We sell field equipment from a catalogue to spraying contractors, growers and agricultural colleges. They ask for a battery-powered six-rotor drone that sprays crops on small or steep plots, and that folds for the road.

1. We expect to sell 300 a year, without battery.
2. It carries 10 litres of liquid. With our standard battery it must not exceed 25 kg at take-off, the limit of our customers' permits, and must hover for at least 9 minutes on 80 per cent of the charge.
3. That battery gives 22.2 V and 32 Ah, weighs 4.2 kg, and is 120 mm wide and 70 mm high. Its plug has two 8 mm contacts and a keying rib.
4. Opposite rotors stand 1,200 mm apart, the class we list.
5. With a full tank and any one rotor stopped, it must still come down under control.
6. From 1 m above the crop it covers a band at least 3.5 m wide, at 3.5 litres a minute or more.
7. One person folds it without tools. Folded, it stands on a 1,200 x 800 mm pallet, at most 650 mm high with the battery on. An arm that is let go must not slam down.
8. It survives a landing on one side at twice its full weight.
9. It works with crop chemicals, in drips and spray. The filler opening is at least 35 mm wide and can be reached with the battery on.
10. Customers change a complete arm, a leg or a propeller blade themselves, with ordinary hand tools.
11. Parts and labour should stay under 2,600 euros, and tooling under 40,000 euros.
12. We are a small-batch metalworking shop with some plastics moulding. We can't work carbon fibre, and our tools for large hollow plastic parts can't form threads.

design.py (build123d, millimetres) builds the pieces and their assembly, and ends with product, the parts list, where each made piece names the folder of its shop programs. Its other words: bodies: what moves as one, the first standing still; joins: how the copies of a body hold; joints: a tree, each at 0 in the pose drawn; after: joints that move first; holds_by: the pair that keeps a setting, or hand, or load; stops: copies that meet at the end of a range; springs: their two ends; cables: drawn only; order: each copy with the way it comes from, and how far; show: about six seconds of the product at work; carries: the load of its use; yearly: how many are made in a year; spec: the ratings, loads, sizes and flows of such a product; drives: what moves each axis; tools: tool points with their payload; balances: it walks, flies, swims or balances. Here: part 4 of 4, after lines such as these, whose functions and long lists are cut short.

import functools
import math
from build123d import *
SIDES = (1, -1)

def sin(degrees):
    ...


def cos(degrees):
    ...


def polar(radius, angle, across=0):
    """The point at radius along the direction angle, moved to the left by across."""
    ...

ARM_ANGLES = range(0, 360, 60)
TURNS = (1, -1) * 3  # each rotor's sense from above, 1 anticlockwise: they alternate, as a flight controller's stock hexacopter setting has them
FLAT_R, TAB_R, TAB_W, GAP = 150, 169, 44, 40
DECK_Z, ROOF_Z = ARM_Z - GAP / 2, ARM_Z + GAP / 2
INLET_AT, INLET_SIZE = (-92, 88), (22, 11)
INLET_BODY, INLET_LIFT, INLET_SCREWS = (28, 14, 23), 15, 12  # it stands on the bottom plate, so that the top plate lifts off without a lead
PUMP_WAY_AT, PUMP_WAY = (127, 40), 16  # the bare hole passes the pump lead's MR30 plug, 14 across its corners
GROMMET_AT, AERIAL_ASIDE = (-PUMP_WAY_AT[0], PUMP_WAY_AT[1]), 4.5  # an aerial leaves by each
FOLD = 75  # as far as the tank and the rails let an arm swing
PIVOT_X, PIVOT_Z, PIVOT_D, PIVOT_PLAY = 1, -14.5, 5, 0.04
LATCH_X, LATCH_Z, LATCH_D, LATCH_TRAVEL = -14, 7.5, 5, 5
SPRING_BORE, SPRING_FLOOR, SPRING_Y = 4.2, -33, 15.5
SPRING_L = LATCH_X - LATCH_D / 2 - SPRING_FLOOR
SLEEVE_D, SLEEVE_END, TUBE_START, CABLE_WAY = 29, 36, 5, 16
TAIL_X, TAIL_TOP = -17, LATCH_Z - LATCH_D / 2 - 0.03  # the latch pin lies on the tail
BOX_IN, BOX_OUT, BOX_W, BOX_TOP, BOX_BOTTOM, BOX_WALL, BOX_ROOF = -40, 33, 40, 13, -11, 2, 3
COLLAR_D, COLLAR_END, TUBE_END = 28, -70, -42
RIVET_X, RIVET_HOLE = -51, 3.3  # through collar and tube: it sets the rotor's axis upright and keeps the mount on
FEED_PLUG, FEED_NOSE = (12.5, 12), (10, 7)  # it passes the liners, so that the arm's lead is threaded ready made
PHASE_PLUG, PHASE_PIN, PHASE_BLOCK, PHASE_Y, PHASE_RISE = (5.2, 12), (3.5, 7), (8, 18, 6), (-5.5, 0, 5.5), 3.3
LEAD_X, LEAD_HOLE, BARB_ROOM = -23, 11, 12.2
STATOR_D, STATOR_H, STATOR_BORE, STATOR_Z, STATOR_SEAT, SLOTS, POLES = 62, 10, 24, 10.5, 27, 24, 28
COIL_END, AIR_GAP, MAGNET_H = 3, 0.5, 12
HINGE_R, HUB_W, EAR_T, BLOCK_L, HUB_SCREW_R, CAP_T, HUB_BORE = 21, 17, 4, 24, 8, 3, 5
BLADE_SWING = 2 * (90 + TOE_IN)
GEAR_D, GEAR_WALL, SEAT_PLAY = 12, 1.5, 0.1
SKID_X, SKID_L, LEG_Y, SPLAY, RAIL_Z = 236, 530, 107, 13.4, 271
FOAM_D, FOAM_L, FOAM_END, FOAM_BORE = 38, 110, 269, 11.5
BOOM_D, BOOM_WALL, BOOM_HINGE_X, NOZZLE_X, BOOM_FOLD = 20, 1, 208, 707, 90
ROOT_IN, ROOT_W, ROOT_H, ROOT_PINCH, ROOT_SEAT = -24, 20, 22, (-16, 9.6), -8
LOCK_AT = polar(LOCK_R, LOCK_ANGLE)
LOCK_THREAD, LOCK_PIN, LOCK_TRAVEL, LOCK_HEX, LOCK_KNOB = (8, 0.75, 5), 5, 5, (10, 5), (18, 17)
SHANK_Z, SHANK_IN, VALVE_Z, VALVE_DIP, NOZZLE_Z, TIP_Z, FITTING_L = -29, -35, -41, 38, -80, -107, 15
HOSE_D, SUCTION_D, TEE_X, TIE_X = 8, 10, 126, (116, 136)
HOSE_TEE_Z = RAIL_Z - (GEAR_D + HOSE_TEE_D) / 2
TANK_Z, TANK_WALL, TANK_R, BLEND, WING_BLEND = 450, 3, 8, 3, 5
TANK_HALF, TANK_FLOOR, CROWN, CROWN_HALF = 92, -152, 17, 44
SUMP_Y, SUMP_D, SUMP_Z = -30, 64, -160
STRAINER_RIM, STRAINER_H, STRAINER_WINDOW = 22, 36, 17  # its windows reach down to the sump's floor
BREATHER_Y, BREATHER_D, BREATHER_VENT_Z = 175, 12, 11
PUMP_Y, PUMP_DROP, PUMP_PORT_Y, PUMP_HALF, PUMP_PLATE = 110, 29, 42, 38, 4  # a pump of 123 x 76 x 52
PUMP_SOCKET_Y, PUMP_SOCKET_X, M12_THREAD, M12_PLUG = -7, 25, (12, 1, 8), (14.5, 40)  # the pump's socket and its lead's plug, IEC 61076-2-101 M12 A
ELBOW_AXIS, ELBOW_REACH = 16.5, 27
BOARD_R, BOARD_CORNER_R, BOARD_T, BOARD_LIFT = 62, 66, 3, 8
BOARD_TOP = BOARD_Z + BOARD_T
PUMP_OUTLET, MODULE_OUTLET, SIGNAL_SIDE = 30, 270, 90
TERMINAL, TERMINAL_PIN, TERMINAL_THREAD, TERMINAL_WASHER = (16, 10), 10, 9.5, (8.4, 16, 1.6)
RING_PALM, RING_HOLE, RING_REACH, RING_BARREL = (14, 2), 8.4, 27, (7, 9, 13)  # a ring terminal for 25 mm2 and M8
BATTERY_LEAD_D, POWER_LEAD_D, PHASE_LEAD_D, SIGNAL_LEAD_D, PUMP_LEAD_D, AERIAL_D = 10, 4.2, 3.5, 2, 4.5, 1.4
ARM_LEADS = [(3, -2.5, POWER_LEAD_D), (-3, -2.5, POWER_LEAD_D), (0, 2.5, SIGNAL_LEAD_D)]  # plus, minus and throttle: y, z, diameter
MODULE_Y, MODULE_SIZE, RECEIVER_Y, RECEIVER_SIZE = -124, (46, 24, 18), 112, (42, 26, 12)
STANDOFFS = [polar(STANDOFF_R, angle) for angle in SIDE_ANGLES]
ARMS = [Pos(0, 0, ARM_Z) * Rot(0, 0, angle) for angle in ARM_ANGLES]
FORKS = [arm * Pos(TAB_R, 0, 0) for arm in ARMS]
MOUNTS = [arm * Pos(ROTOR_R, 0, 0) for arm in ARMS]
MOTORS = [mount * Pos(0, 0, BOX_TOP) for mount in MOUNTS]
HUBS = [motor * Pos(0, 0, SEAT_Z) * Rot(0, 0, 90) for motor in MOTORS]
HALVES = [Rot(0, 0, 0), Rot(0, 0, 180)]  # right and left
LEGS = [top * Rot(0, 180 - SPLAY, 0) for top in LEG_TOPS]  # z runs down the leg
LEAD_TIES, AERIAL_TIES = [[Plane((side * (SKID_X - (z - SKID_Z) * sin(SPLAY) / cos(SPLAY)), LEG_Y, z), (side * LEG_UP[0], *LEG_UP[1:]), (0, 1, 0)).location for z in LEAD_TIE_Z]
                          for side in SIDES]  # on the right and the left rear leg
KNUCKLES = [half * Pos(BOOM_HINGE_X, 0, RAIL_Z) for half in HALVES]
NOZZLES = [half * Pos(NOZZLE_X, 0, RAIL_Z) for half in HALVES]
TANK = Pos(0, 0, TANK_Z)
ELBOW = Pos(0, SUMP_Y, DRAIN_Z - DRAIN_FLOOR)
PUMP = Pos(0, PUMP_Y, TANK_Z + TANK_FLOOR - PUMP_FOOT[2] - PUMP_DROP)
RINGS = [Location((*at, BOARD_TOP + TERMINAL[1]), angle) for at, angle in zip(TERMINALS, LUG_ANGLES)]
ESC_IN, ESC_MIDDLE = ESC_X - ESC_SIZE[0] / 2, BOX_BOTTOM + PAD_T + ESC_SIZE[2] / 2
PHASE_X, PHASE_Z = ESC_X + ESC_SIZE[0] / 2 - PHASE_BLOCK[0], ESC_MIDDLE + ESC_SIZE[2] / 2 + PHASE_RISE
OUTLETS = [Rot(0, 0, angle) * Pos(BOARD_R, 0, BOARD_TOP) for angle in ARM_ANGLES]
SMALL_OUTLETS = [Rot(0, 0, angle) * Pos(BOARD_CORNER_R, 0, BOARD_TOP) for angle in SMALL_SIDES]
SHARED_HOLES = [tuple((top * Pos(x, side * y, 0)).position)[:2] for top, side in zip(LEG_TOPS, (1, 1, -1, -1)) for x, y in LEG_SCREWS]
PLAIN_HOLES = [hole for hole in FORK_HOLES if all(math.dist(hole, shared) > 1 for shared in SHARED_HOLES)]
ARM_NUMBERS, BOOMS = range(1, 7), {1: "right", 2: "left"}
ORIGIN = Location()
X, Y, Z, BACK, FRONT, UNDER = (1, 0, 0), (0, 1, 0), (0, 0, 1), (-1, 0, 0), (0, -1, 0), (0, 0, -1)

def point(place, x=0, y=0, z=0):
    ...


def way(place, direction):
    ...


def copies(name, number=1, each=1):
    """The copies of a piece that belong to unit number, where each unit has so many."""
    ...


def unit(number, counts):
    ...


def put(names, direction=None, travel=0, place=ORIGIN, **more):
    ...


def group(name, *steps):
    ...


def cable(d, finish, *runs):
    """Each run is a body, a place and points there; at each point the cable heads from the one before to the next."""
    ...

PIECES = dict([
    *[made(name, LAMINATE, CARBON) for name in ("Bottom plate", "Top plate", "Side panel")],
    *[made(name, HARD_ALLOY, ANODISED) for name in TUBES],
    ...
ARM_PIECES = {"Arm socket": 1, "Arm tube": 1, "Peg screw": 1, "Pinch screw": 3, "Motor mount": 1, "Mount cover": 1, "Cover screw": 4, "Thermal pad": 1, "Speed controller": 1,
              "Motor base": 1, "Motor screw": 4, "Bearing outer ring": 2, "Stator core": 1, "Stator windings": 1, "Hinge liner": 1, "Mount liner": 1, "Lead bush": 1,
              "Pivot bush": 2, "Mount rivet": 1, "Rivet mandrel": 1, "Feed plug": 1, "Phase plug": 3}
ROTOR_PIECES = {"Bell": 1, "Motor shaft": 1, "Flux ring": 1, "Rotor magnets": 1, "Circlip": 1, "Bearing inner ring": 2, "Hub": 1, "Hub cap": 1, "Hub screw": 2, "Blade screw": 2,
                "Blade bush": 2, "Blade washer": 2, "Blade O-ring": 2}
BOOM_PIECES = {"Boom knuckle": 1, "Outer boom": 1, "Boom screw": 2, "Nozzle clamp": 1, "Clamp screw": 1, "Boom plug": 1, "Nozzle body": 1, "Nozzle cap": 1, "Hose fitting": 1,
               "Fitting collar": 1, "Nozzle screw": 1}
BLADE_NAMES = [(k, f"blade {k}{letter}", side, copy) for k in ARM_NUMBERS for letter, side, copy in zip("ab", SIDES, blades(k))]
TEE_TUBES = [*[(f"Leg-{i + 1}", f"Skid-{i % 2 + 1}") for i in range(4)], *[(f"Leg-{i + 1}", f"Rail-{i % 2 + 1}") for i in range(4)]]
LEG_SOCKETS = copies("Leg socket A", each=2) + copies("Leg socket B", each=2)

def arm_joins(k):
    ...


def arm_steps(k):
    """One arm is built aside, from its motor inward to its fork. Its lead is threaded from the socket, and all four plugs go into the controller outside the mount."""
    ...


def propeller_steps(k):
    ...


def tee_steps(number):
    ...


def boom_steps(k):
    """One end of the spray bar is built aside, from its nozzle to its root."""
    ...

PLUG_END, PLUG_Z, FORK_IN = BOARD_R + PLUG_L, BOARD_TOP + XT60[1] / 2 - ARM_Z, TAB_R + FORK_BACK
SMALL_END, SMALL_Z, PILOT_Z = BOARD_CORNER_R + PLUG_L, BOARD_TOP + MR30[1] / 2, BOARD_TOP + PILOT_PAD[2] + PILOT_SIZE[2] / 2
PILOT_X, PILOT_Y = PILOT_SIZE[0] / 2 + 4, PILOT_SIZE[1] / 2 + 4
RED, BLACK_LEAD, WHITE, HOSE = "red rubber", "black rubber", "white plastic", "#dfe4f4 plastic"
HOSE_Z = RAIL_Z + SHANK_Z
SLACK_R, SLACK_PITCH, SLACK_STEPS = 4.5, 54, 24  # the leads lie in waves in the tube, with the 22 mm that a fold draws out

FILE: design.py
def arm_leads(k):
    arm, body, angle, mount = ARMS[k - 1], f"arm {k}", ARM_ANGLES[k - 1], MOUNTS[k - 1]

    def along_arm(y, z):
        waves = [(TAB_R + SLEEVE_END + SLACK_PITCH * i / 4, *polar(SLACK_R * min(1, i / 4, (SLACK_STEPS - i) / 4), 90 * i)) for i in range(SLACK_STEPS + 1)]
        return [("frame", arm, [(FORK_IN + x, y, z) for x in (-4, 2, 9)]),
                (body, arm, [(TAB_R + TAIL_X + 8, y, z), *[(x, y + dy, z + dz) for x, dy, dz in waves]]),
                (body, mount, [(RIVET_X, y, z), (TUBE_END + 4, y, z - 1.2), (ESC_IN - FEED_PLUG[1], 0.8 * y, ESC_MIDDLE + 0.6 * z + 0.8)])]

    def phase(y, turn):
        tail, (x, across) = PHASE_X - PHASE_PLUG[1], polar(2.1, turn)
        return cable(PHASE_LEAD_D, BLACK_LEAD, (body, mount, [(tail, y, PHASE_Z), (tail - 4, y + 0.6, PHASE_Z), (tail - 12, y + 4, PHASE_Z - 0.5), (tail - 20, 0.8 * y + 2.5, PHASE_Z - 0.8),
                                                              *[(LEAD_X + x, across, z) for z in (BOX_TOP - BOX_ROOF, BOX_TOP + 2, BOX_TOP + STATOR_Z - COIL_END + 0.8)]]))

    start = (math.copysign(PILOT_X, cos(angle)), 11 * sin(angle), PILOT_Z)
    return [*[cable(d, finish, ("frame", arm, [(PLUG_END, 1.2 * y, PLUG_Z), (PLUG_END + 6, 1.2 * y, PLUG_Z), (105, 1.8 * y, -7)]), *along_arm(y, z))
              for (y, z, d), finish in zip(ARM_LEADS, (RED, BLACK_LEAD))],
            cable(SIGNAL_LEAD_D, WHITE, ("frame", ORIGIN, [start, (start[0] * 1.25, start[1], PILOT_Z)]), ("frame", arm, [(BOARD_R, 0, 1), (PLUG_END, 0, 0.5), (99, 0, -1.3)]),
                  *along_arm(*ARM_LEADS[2][:2])),
            *[phase(y, turn) for y, turn in zip(PHASE_Y, (300, 180, 60))]]


def battery_lead(ring, side, finish, *between):
    x, y, z = INLET_AT[0] + side * INLET_SCREWS / 2, INLET_AT[1] - INLET_BODY[1] / 2, BOARD_TOP + TERMINAL[1] + RING_BARREL[1] / 2
    return cable(BATTERY_LEAD_D, finish, ("frame", ring, [(RING_REACH + out, 0, RING_BARREL[1] / 2) for out in (0, 6)]),
                 ("frame", ORIGIN, [(*at, z) for at in (*between, (x, y - 6), (x, y))]))


def aerial(side, ties, nook, *between):
    """Down a rear leg; its end stands clear of the liquid, under the tank's floor, so that one of the two always sees the pilot."""
    x, y = PUMP_WAY_AT[0] + AERIAL_ASIDE * (side > 0), PUMP_WAY_AT[1]
    down = [(RECEIVER_SIZE[0] / 2, RECEIVER_Y - 6, DECK_Z + 8), (32, 104, 484), (55, 90, 505), (90, 70, 508), (x - 10, 48, 505), (x - 1, 41, 495), *[(x, y, z) for z in (484, 474, 470, 466)], *between]
    return cable(AERIAL_D, BLACK_LEAD, ("frame", ORIGIN, [(side * x, y, z) for x, y, z in down]), *[("frame", at, [(8, *nook), (-8, *nook)]) for at in ties],
                 ("frame", ORIGIN, [(side * x, y, z) for x, y, z in ((171, 101, 325), (180, 120, 303), (182, 148, 278), (182, 165, 245))]))


def nozzle_hose(k, *points):
    return cable(HOSE_D, HOSE, ("frame", ORIGIN, points),
                 (f"{BOOMS[k]} boom", HALVES[k - 1], [(x, 0, HOSE_Z - sag) for x, sag in ((310, 4), (460, 6), (600, 1), (NOZZLE_X + SHANK_IN - FITTING_L - 10, 0),
                                                                                        (NOZZLE_X + SHANK_IN - FITTING_L + 11, 0))]))


PLUG_TAIL = PUMP_SOCKET_X + M12_PLUG[1]
PORT_Y, PUMP_Z, ELBOW_Z = PUMP_Y + PUMP_PORT_Y, point(PUMP)[2], point(ELBOW)[2] - ELBOW_AXIS
BOOM_UNDER = {k: {f"{name} boom lock": LOCK_TRAVEL, f"{name} boom fold": BOOM_FOLD}
              for k, name in ((1, "right"), (4, "left"))}  # the side arms fold last, when the boom under them is out of the way
LIQUID_AT = (0, 11, TANK_Z - 61)  # the middle of the tank's room

product = {
    "name": "Six-rotor folding crop sprayer, 10 litres",
    "yearly": 300,
    "pieces": PIECES,
    "bodies": {
        "frame": ["Bottom plate-1"],
        **{f"arm {k}": unit(k, ARM_PIECES) for k in ARM_NUMBERS},
        **{f"latch pin {k}": unit(k, {"Latch pin": 1, "Latch knob": 2}) for k in ARM_NUMBERS},
        **{f"bell {k}": unit(k, ROTOR_PIECES) for k in ARM_NUMBERS},
        **{name: [copy] for _, name, _, copy in BLADE_NAMES},
        **{f"{name} boom": unit(k, BOOM_PIECES) for k, name in BOOMS.items()},
        **{f"{name} lock pin": [f"Boom lock pin-{k}"] for k, name in BOOMS.items()},
        "pump rotor": ["Pump rotor-1"]},
    "joins": [
        *[join for k in ARM_NUMBERS for join in arm_joins(k)],
        *[[tube, half, "clamp"] for i, tubes in enumerate(TEE_TUBES) for tube in tubes for half in copies("Tee half", i + 1, 2)],
        *[[sleeve, f"Skid-{k}", "press"] for k in BOOMS for sleeve in copies("Foot sleeve", k, 2)],
        *[[f"{a}-{k}", f"{b}-{k}", how] for k in BOOMS for a, b, how in
          [("Rail pin", "Boom root", "press"), ("Rail pin", "Rail", "press"), ("Boom bolt", "Boom root", "press"), ("Outer boom", "Boom knuckle", "glue"), ("Outer boom", "Nozzle clamp", "clamp"),
           ("Boom plug", "Outer boom", "press")]],
        *[["Middle boom-1", f"Boom root-{k}", "clamp"] for k in BOOMS],
        *[[tie, held, "tie"] for tie in copies("Cable tie", each=2) for held in ("Middle boom-1", "Hose tee-1")],
        *[[tie, leg, "tie"] for name, leg in (("Lead tie", "Leg-1"), ("Aerial tie", "Leg-4")) for tie in copies(name, each=2)],
        *[[neck, "Tank-1", "weld"] for neck in ("Filler neck-1", "Outlet neck-1")],  # spin-welded, then leak-tested at 0.2 bar
        *[[insert, "Tank-1", "press"] for insert in copies("Tank insert", each=4)], ["Breather-1", "Tank-1", "snap"], ["Pump lead bush-1", "Bottom plate-1", "snap"],
        *[[copy, "Distribution board-1", "solder"] for copy in unit(1, {"Small outlet": 3, "Power terminal": 2})],
        *[[f"Small plug-{i}", f"Small outlet-{i}", "press"] for i in (1, 2, 3)],
        *[[a, b, "glue"] for a, b in [("Damping pad-1", "Distribution board-1"), ("Flight controller-1", "Damping pad-1"), ("Power module-1", "Bottom plate-1"),
                                      ("Receiver-1", "Bottom plate-1")]]],
    "joints": [
        *[{"name": f"{name} boom fold", "type": "hinge", "on": "frame", "moves": f"{name} boom", "at": point(KNUCKLES[k - 1]), "axis": Z, "range": [0, BOOM_FOLD],
           "after": {f"{name} boom lock": LOCK_TRAVEL}, "holds_by": [f"Boom lock pin-{k}", f"Boom knuckle-{k}"]} for k, name in BOOMS.items()],
        *[{"name": f"{name} boom lock", "type": "slide", "on": "frame", "moves": f"{name} lock pin", "at": point(KNUCKLES[k - 1], *LOCK_AT, ROOT_H / 2), "axis": Z,
           "range": [0, LOCK_TRAVEL]} for k, name in BOOMS.items()],
        *[{"name": f"latch {k}", "type": "slide", "on": "frame", "moves": f"latch pin {k}", "at": point(fork, LATCH_X, 0, LATCH_Z), "axis": way(fork, BACK), "range": [0, LATCH_TRAVEL]}
          for k, fork in enumerate(FORKS, 1)],  # one hand lifts the arm off the pin, and two fingers draw it back with 9 N
        *[{"name": f"arm fold {k}", "type": "hinge", "on": "frame", "moves": f"arm {k}", "at": point(fork, PIVOT_X, 0, PIVOT_Z), "axis": way(fork, Y), "range": [0, FOLD],
           "after": {f"latch {k}": LATCH_TRAVEL, **BOOM_UNDER.get(k, {})}, "holds_by": [f"Latch pin-{k}", f"Arm socket-{k}"]}
          for k, fork in enumerate(FORKS, 1)],
        *[{"name": f"rotor {k}", "type": "hinge", "on": f"arm {k}", "moves": f"bell {k}", "at": point(motor), "axis": Z} for k, motor in enumerate(MOTORS, 1)],
        *[{"name": f"{name} fold", "type": "hinge", "on": f"bell {k}", "moves": name, "at": point(HUBS[k - 1], side * HINGE_R, 0, EAR_T), "axis": [0, 0, -side],
           "range": [0, BLADE_SWING], "holds_by": [copies("Blade O-ring", k, 2)[SIDES.index(side)], copy]} for k, name, side, copy in BLADE_NAMES],
        {"name": "pump", "type": "hinge", "on": "frame", "moves": "pump rotor", "at": point(PUMP), "axis": Y}],
    "stops": [
        *[{"joint": f"arm fold {k}", "at": at, "between": [f"Arm socket-{k}", f"Hinge fork-{k}"]} for k in ARM_NUMBERS for at in (0, FOLD)],
        *[{"joint": f"latch {k}", "at": at, "between": [f"Latch pin-{k}", f"Hinge fork-{k}"]} for k in ARM_NUMBERS for at in (0, LATCH_TRAVEL)],
        *[{"joint": f"{name} fold", "at": at, "between": [copy, f"Hub-{k}"]} for k, name, _, copy in BLADE_NAMES for at in (0, BLADE_SWING)],
        *[{"joint": f"{name} boom fold", "at": at, "between": [f"Boom knuckle-{k}", f"Boom root-{k}"]} for k, name in BOOMS.items() for at in (0, BOOM_FOLD)]],
    "springs": [{"copy": copy, "from": ["frame", point(fork, SPRING_FLOOR, side * SPRING_Y, LATCH_Z)], "to": [f"latch pin {k}", point(fork, SPRING_FLOOR + SPRING_L, side * SPRING_Y, LATCH_Z)]}
                for k, fork in enumerate(FORKS, 1) for side, copy in zip(SIDES, copies("Latch spring", k, 2))],
    "drives": [  # 320 rpm/V gives 0.03 N m/A: 1.2 N m at 40 A, 1.8 at 60 A, and 7100 rpm on 22.2 V
        *[{"joint": f"rotor {k}", "by": [f"Stator core-{k}", f"Rotor magnets-{k}"], "rated": 1.2, "peak": 1.8, "speed": 42600} for k in ARM_NUMBERS],
        {"joint": "pump", "by": ["Pump-1", "Pump rotor-1"], "rated": 0.12, "peak": 0.2, "speed": 21000}],
    "tools": [{"on": "Tank-1", "at": LIQUID_AT, "payload_kg": 10}],
    "balances": True,
    # Main rail, 22.2 V, 145 A in hover and 358 A at peak: six-cell battery with its own protection (not fitted), keyed anti-spark socket, two 25 mm2 silicone leads,
    #   ring terminals screwed on 400 A terminals, varnished distribution board. Pulling the battery's plug cuts every drive.
    #   Rotors 1 to 6, 24 A for 39 N in hover and 59 A at peak, the speed controllers' limit: 60 A fuse, XT60 outlet, two 4 mm2 leads through fork, socket and tube, MT60 plug, 80 A speed controller,
    #   three bullet plugs, three 2.5 mm2 silicone phase leads, stator.
    #   Pump, 2.7 A: 4 A slow fuse, MR30 outlet, three-core lead (plus, minus, throttle) through the split bush, M12 plug, the pump's own controller.
    #   Power module, 0.8 A: 2 A fuse, MR30 outlet, two leads.
    # Logic rail, 5 V, 3 A: power module, flight controller with its sensors inside, receiver with two aerials. The mast with the compass is not fitted.
    #   The flight controller sends a throttle lead to each speed controller, and one to the board for the pump. There are no brakes, encoders or fans.
    # Liquid, 1.5 to 4 l/min at 0.4 to 3 bar: strainer, elbow, 10 mm suction hose, pump, 8 mm hose, tee, one hose to each nozzle.
    "cables": [
        battery_lead(RINGS[0], 1, RED, (-80, 66)),
        battery_lead(RINGS[1], -1, BLACK_LEAD, (-94, -4), (-101, 22), (-99, 55)),
        *[lead for k in ARM_NUMBERS for lead in arm_leads(k)],
        cable(PUMP_LEAD_D, BLACK_LEAD, ("frame", ORIGIN, [
            (*polar(SMALL_END, PUMP_OUTLET), SMALL_Z), (*polar(SMALL_END + 6, PUMP_OUTLET), SMALL_Z + 0.5), (97, 50, 493), (111, 46, 498), (122, 42, 493), *[(*PUMP_WAY_AT, z) for z in (480, 474, 469)],
            (128, 46, 459), (130, 60, 453), (133, 80, 449), (138, 95, 430), *[point(at, x, 0, -(GEAR_D + PUMP_LEAD_D) / 2) for at in LEAD_TIES for x in (8, -8)],
            (164, 95, 318), (166, 80, 289), (166, 50, 278), (161, 26, 277), (145, 16, 280), (129, 25, 286), (122, 46, 290), (108, 78, 288), (92, 98, 274)]),
              ("frame", PUMP, [(PLUG_TAIL + x, PUMP_SOCKET_Y, 0) for x in (8, 0)])),
        aerial(1, LEAD_TIES, (2.5, -6.4), (134, 48, 459), (137, 80, 449), (141, 96, 432)),
        aerial(-1, AERIAL_TIES, (0, -(GEAR_D + AERIAL_D) / 2), (132, 48, 459), (135, 80, 449), (139, 96, 432)),
        *[cable(2, finish, ("frame", ORIGIN, [(side * 3, y, SMALL_Z) for y in (-SMALL_END, MODULE_Y + MODULE_SIZE[1] / 2)])) for side, finish in zip(SIDES, (RED, BLACK_LEAD))],
        cable(3, BLACK_LEAD, ("frame", ORIGIN, [(14, MODULE_Y + MODULE_SIZE[1] / 2, DECK_Z + 14), (14, -100, DECK_Z + 16), (9, -65, PILOT_Z + 3), (5, -36, PILOT_Z), (5, -PILOT_Y, PILOT_Z)])),
        cable(2.5, BLACK_LEAD, ("frame", ORIGIN, [(-15, RECEIVER_Y - RECEIVER_SIZE[1] / 2, DECK_Z + 8), (-15, 90, DECK_Z + 10), (-11, 62, PILOT_Z + 3), (-5, 36, PILOT_Z), (-5, PILOT_Y, PILOT_Z)])),
        cable(2, WHITE, ("frame", ORIGIN, [(0, SMALL_END, SMALL_Z), *[(0, SMALL_END + 3 + 8 * sin(turn), SMALL_Z + 8 - 8 * cos(turn)) for turn in range(0, 181, 45)],
                                           (4, 62, PILOT_Z + 5), (5, 36, PILOT_Z), (5, PILOT_Y, PILOT_Z)])),
        cable(SUCTION_D, HOSE, ("frame", ORIGIN, [*[(x, SUMP_Y, ELBOW_Z) for x in (-8, -20, -30)], (-68, -30, 262), (-96, -17, 279), (-118, 18, 285), (-117, 70, 283), (-96, 126, 275), (-71, 148, PUMP_Z + 1),
                                                  *[(x - PUMP_HALF, PORT_Y, PUMP_Z) for x in (-12, -2, 14)]])),
        cable(HOSE_D, HOSE, ("frame", ORIGIN, [*[(PUMP_HALF + x, PORT_Y, PUMP_Z) for x in (-14, 2, 12)], (88, 134, 272), (119, 78, 262), (TEE_X, 34, HOSE_TEE_Z), (TEE_X, 24, HOSE_TEE_Z), (TEE_X, 9, HOSE_TEE_Z)])),
        nozzle_hose(1, (TEE_X + 9, 0, HOSE_TEE_Z), (TEE_X + 20, 0, HOSE_TEE_Z), (TEE_X + 30, 0, HOSE_TEE_Z - 0.3), (180, 5, 252), (BOOM_HINGE_X, 13, 247)),
        nozzle_hose(2, (TEE_X - 9, 0, HOSE_TEE_Z), (TEE_X - 32, 0, HOSE_TEE_Z), (23, 0, 253), (-70, 0, 245), (-160, -5, 240), (-BOOM_HINGE_X, -13, 239))],
    "order": [
        put("Bottom plate-1"), put("Grommet-1", Z, 8), put(copies("Side panel", each=6), Z, 5),
        *[step for k in ARM_NUMBERS for step in arm_steps(k)],
        put(copies("Standoff", each=6), Z, 10), put(copies("Belly screw", each=len(PLAIN_HOLES + STANDOFFS)), UNDER, 10),
        put(LEG_SOCKETS, UNDER, 10), put(copies("Leg socket screw", each=len(SHARED_HOLES)), UNDER, 35), put(copies("Tank post", each=4), UNDER, 25), put(copies("Post screw", each=4), Z, 55),
        put(copies("Board standoff", each=4), Z, 10), put(copies("Board standoff screw", each=4), UNDER, 8),
        group("board", put("Distribution board-1"), put(unit(1, {"Arm outlet": 6, "Small outlet": 3, "Power terminal": 2}), Z, 10)),
        put("@board", Z, 40), put(copies("Board screw", each=4), Z, 15),
        *[put(f"Arm plug-{k}", X, 9, at) for k, at in enumerate(OUTLETS, 1)], *[put(f"Small plug-{k}", X, 9, at) for k, at in enumerate(SMALL_OUTLETS, 1)],
        put("Pump lead bush-1", Z, 8), put("Damping pad-1", Z, 20), put(["Flight controller-1", "Power module-1", "Receiver-1"], Z, 45),
        put(copies("Socket spacer", each=2), Z, 45), put("Battery socket-1", Z, 30), put(copies("Socket screw", each=2), UNDER, 25),
        put(copies("Ring terminal", each=2), Z, 25), put(copies("Terminal washer", each=2), Z, 25), put(copies("Terminal screw", each=2), Z, 30),
        group("lid", put("Top plate-1"), put(["Front strap-1", "Rear strap-1"], in_place="threaded"), put(copies("Guard standoff", each=4), UNDER, 10),
              put(copies("Guard top screw", each=4), Z, 8), put("Drip guard-1", UNDER, 10), put(copies("Guard screw", each=4), UNDER, 8)),
        put("@lid", Z, 25), put(unit(1, {"Fork screw": 24, "Lid screw": 6}), Z, 10),
        group("outlet", put("Outlet cap-1"), put("Outlet gasket-1", Z, 12), put("Strainer-1", Z, 12), put(["Outlet elbow-1", "Elbow collar-1"], UNDER, 10)),
        group("tank", put("Tank-1"), put(copies("Tank insert", each=4), UNDER, 12), put("Filler neck-1", Z, 8), put("Outlet neck-1", UNDER, 8), put("Breather-1", Z, 10),
              put(unit(1, {"Pump": 1, "Pump rotor": 1, "Pump foot": 4, "Pump foot sleeve": 4}), UNDER, 10), put(copies("Pump washer", each=4), UNDER, 5),
              put(copies("Pump screw", each=4), UNDER, 18), put("Pump plug-1", X, 10), put("@outlet", UNDER, STRAINER_H + 4), put("Filler gasket-1", Z, 5), put("Filler cap-1", Z, 22)),
        put(copies("Tank bush", each=8)[::2], UNDER, 22), put("@tank", UNDER, 60), put(copies("Tank bush", each=8)[1::2], UNDER, 12),
        put(copies("Tank washer", each=4), UNDER, 5), put(copies("Tank screw", each=4), UNDER, 20),
        *[step for i, (leg, side) in enumerate(zip(LEGS, (1, 1, -1, -1)), 1) for step in
          (put(f"Leg-{i}", Z, 25, leg), put(f"Leg screw-{i}", (0, side, 0), 24, leg), put(f"Leg nut-{i}", (0, -side, 0), 6, leg))],
        *[step for k in BOOMS for step in boom_steps(k)],
        group("cross bar", put("Middle boom-1"), *[step for k, half in enumerate(HALVES, 1) for step in (
            put(f"@root {k}", X, 20, half), put(f"Rail-{k}", Y, 2 * LEG_Y), put(f"Rail pin-{k}", Z, ROOT_H), put(copies("Root screw", k, 2), UNDER, 18))]),
        put("@cross bar", UNDER, 60), *[step for number in range(5, 9) for step in tee_steps(number)],
        put(copies("Skid", each=2), UNDER, 10), *[step for number in range(1, 5) for step in tee_steps(number)],
        put(["Foot sleeve-1", "Foot sleeve-4"], Y, FOAM_L), put(["Foot sleeve-2", "Foot sleeve-3"], FRONT, FOAM_L),
        put("Hose tee-1", UNDER, 10), put(unit(1, {"Cable tie": 2, "Lead tie": 2, "Aerial tie": 2}), in_place="tied"),
        *[step for k in ARM_NUMBERS for step in propeller_steps(k)]],
    "show": [
        {"move": {f"{name} fold": BLADE_SWING / 2 for _, name, _, _ in BLADE_NAMES}, "seconds": 0.7},
        {"move": {**{f"rotor {k}": 1440 * turn for k, turn in enumerate(TURNS, 1)}, "pump": 1440}, "seconds": 2.8, "steady": True},
        {"move": {**{f"{name} fold": 0 for _, name, _, _ in BLADE_NAMES}, **{f"latch {k}": LATCH_TRAVEL for k in ARM_NUMBERS},
                  **{f"{name} boom lock": LOCK_TRAVEL for name in BOOMS.values()}}, "seconds": 0.6},
        {"move": {f"arm fold {k}": FOLD for k in ARM_NUMBERS if k not in BOOM_UNDER}, "seconds": 0.7},
        {"move": {f"{name} boom fold": BOOM_FOLD for name in BOOMS.values()}, "seconds": 0.6},
        {"move": {f"arm fold {k}": FOLD for k in BOOM_UNDER}, "seconds": 0.7}],
    "carries": [{"on": ["Tank-1"], "newtons": 98}, {"on": ["Top plate-1"], "newtons": 41}],  # 10 litres, and the battery
    "spec": {"grams": 9400,
             "volts": 22.2, "watts": 3200,
             "loads": [{"in": "Tank-1", "bar": 0.04}, {"on": "Motor mount-1", "newtons": 68, "way": Z, "at": point(MOTORS[0])}],  # the liquid's head in a pull-up, and a rotor's peak thrust
             "flows": [{"of": "water", "bar": 0.04, "in": [0, SUMP_Y, TANK_Z + TANK_FLOOR / 2], "out": [-10, SUMP_Y, ELBOW_Z], "bore": 5},
                       {"of": "air", "bar": 0.002, "in": point(TANK, 6, BREATHER_Y, CROWN + BREATHER_VENT_Z), "out": point(TANK, 0, BREATHER_Y, 0), "bore": 3},
                       *[{"of": "water", "bar": 3.5, "in": point(at, SHANK_IN + 12, 0, SHANK_Z), "out": point(at, 0, 0, TIP_Z + 8), "bore": 1} for at in NOZZLES]]},
}
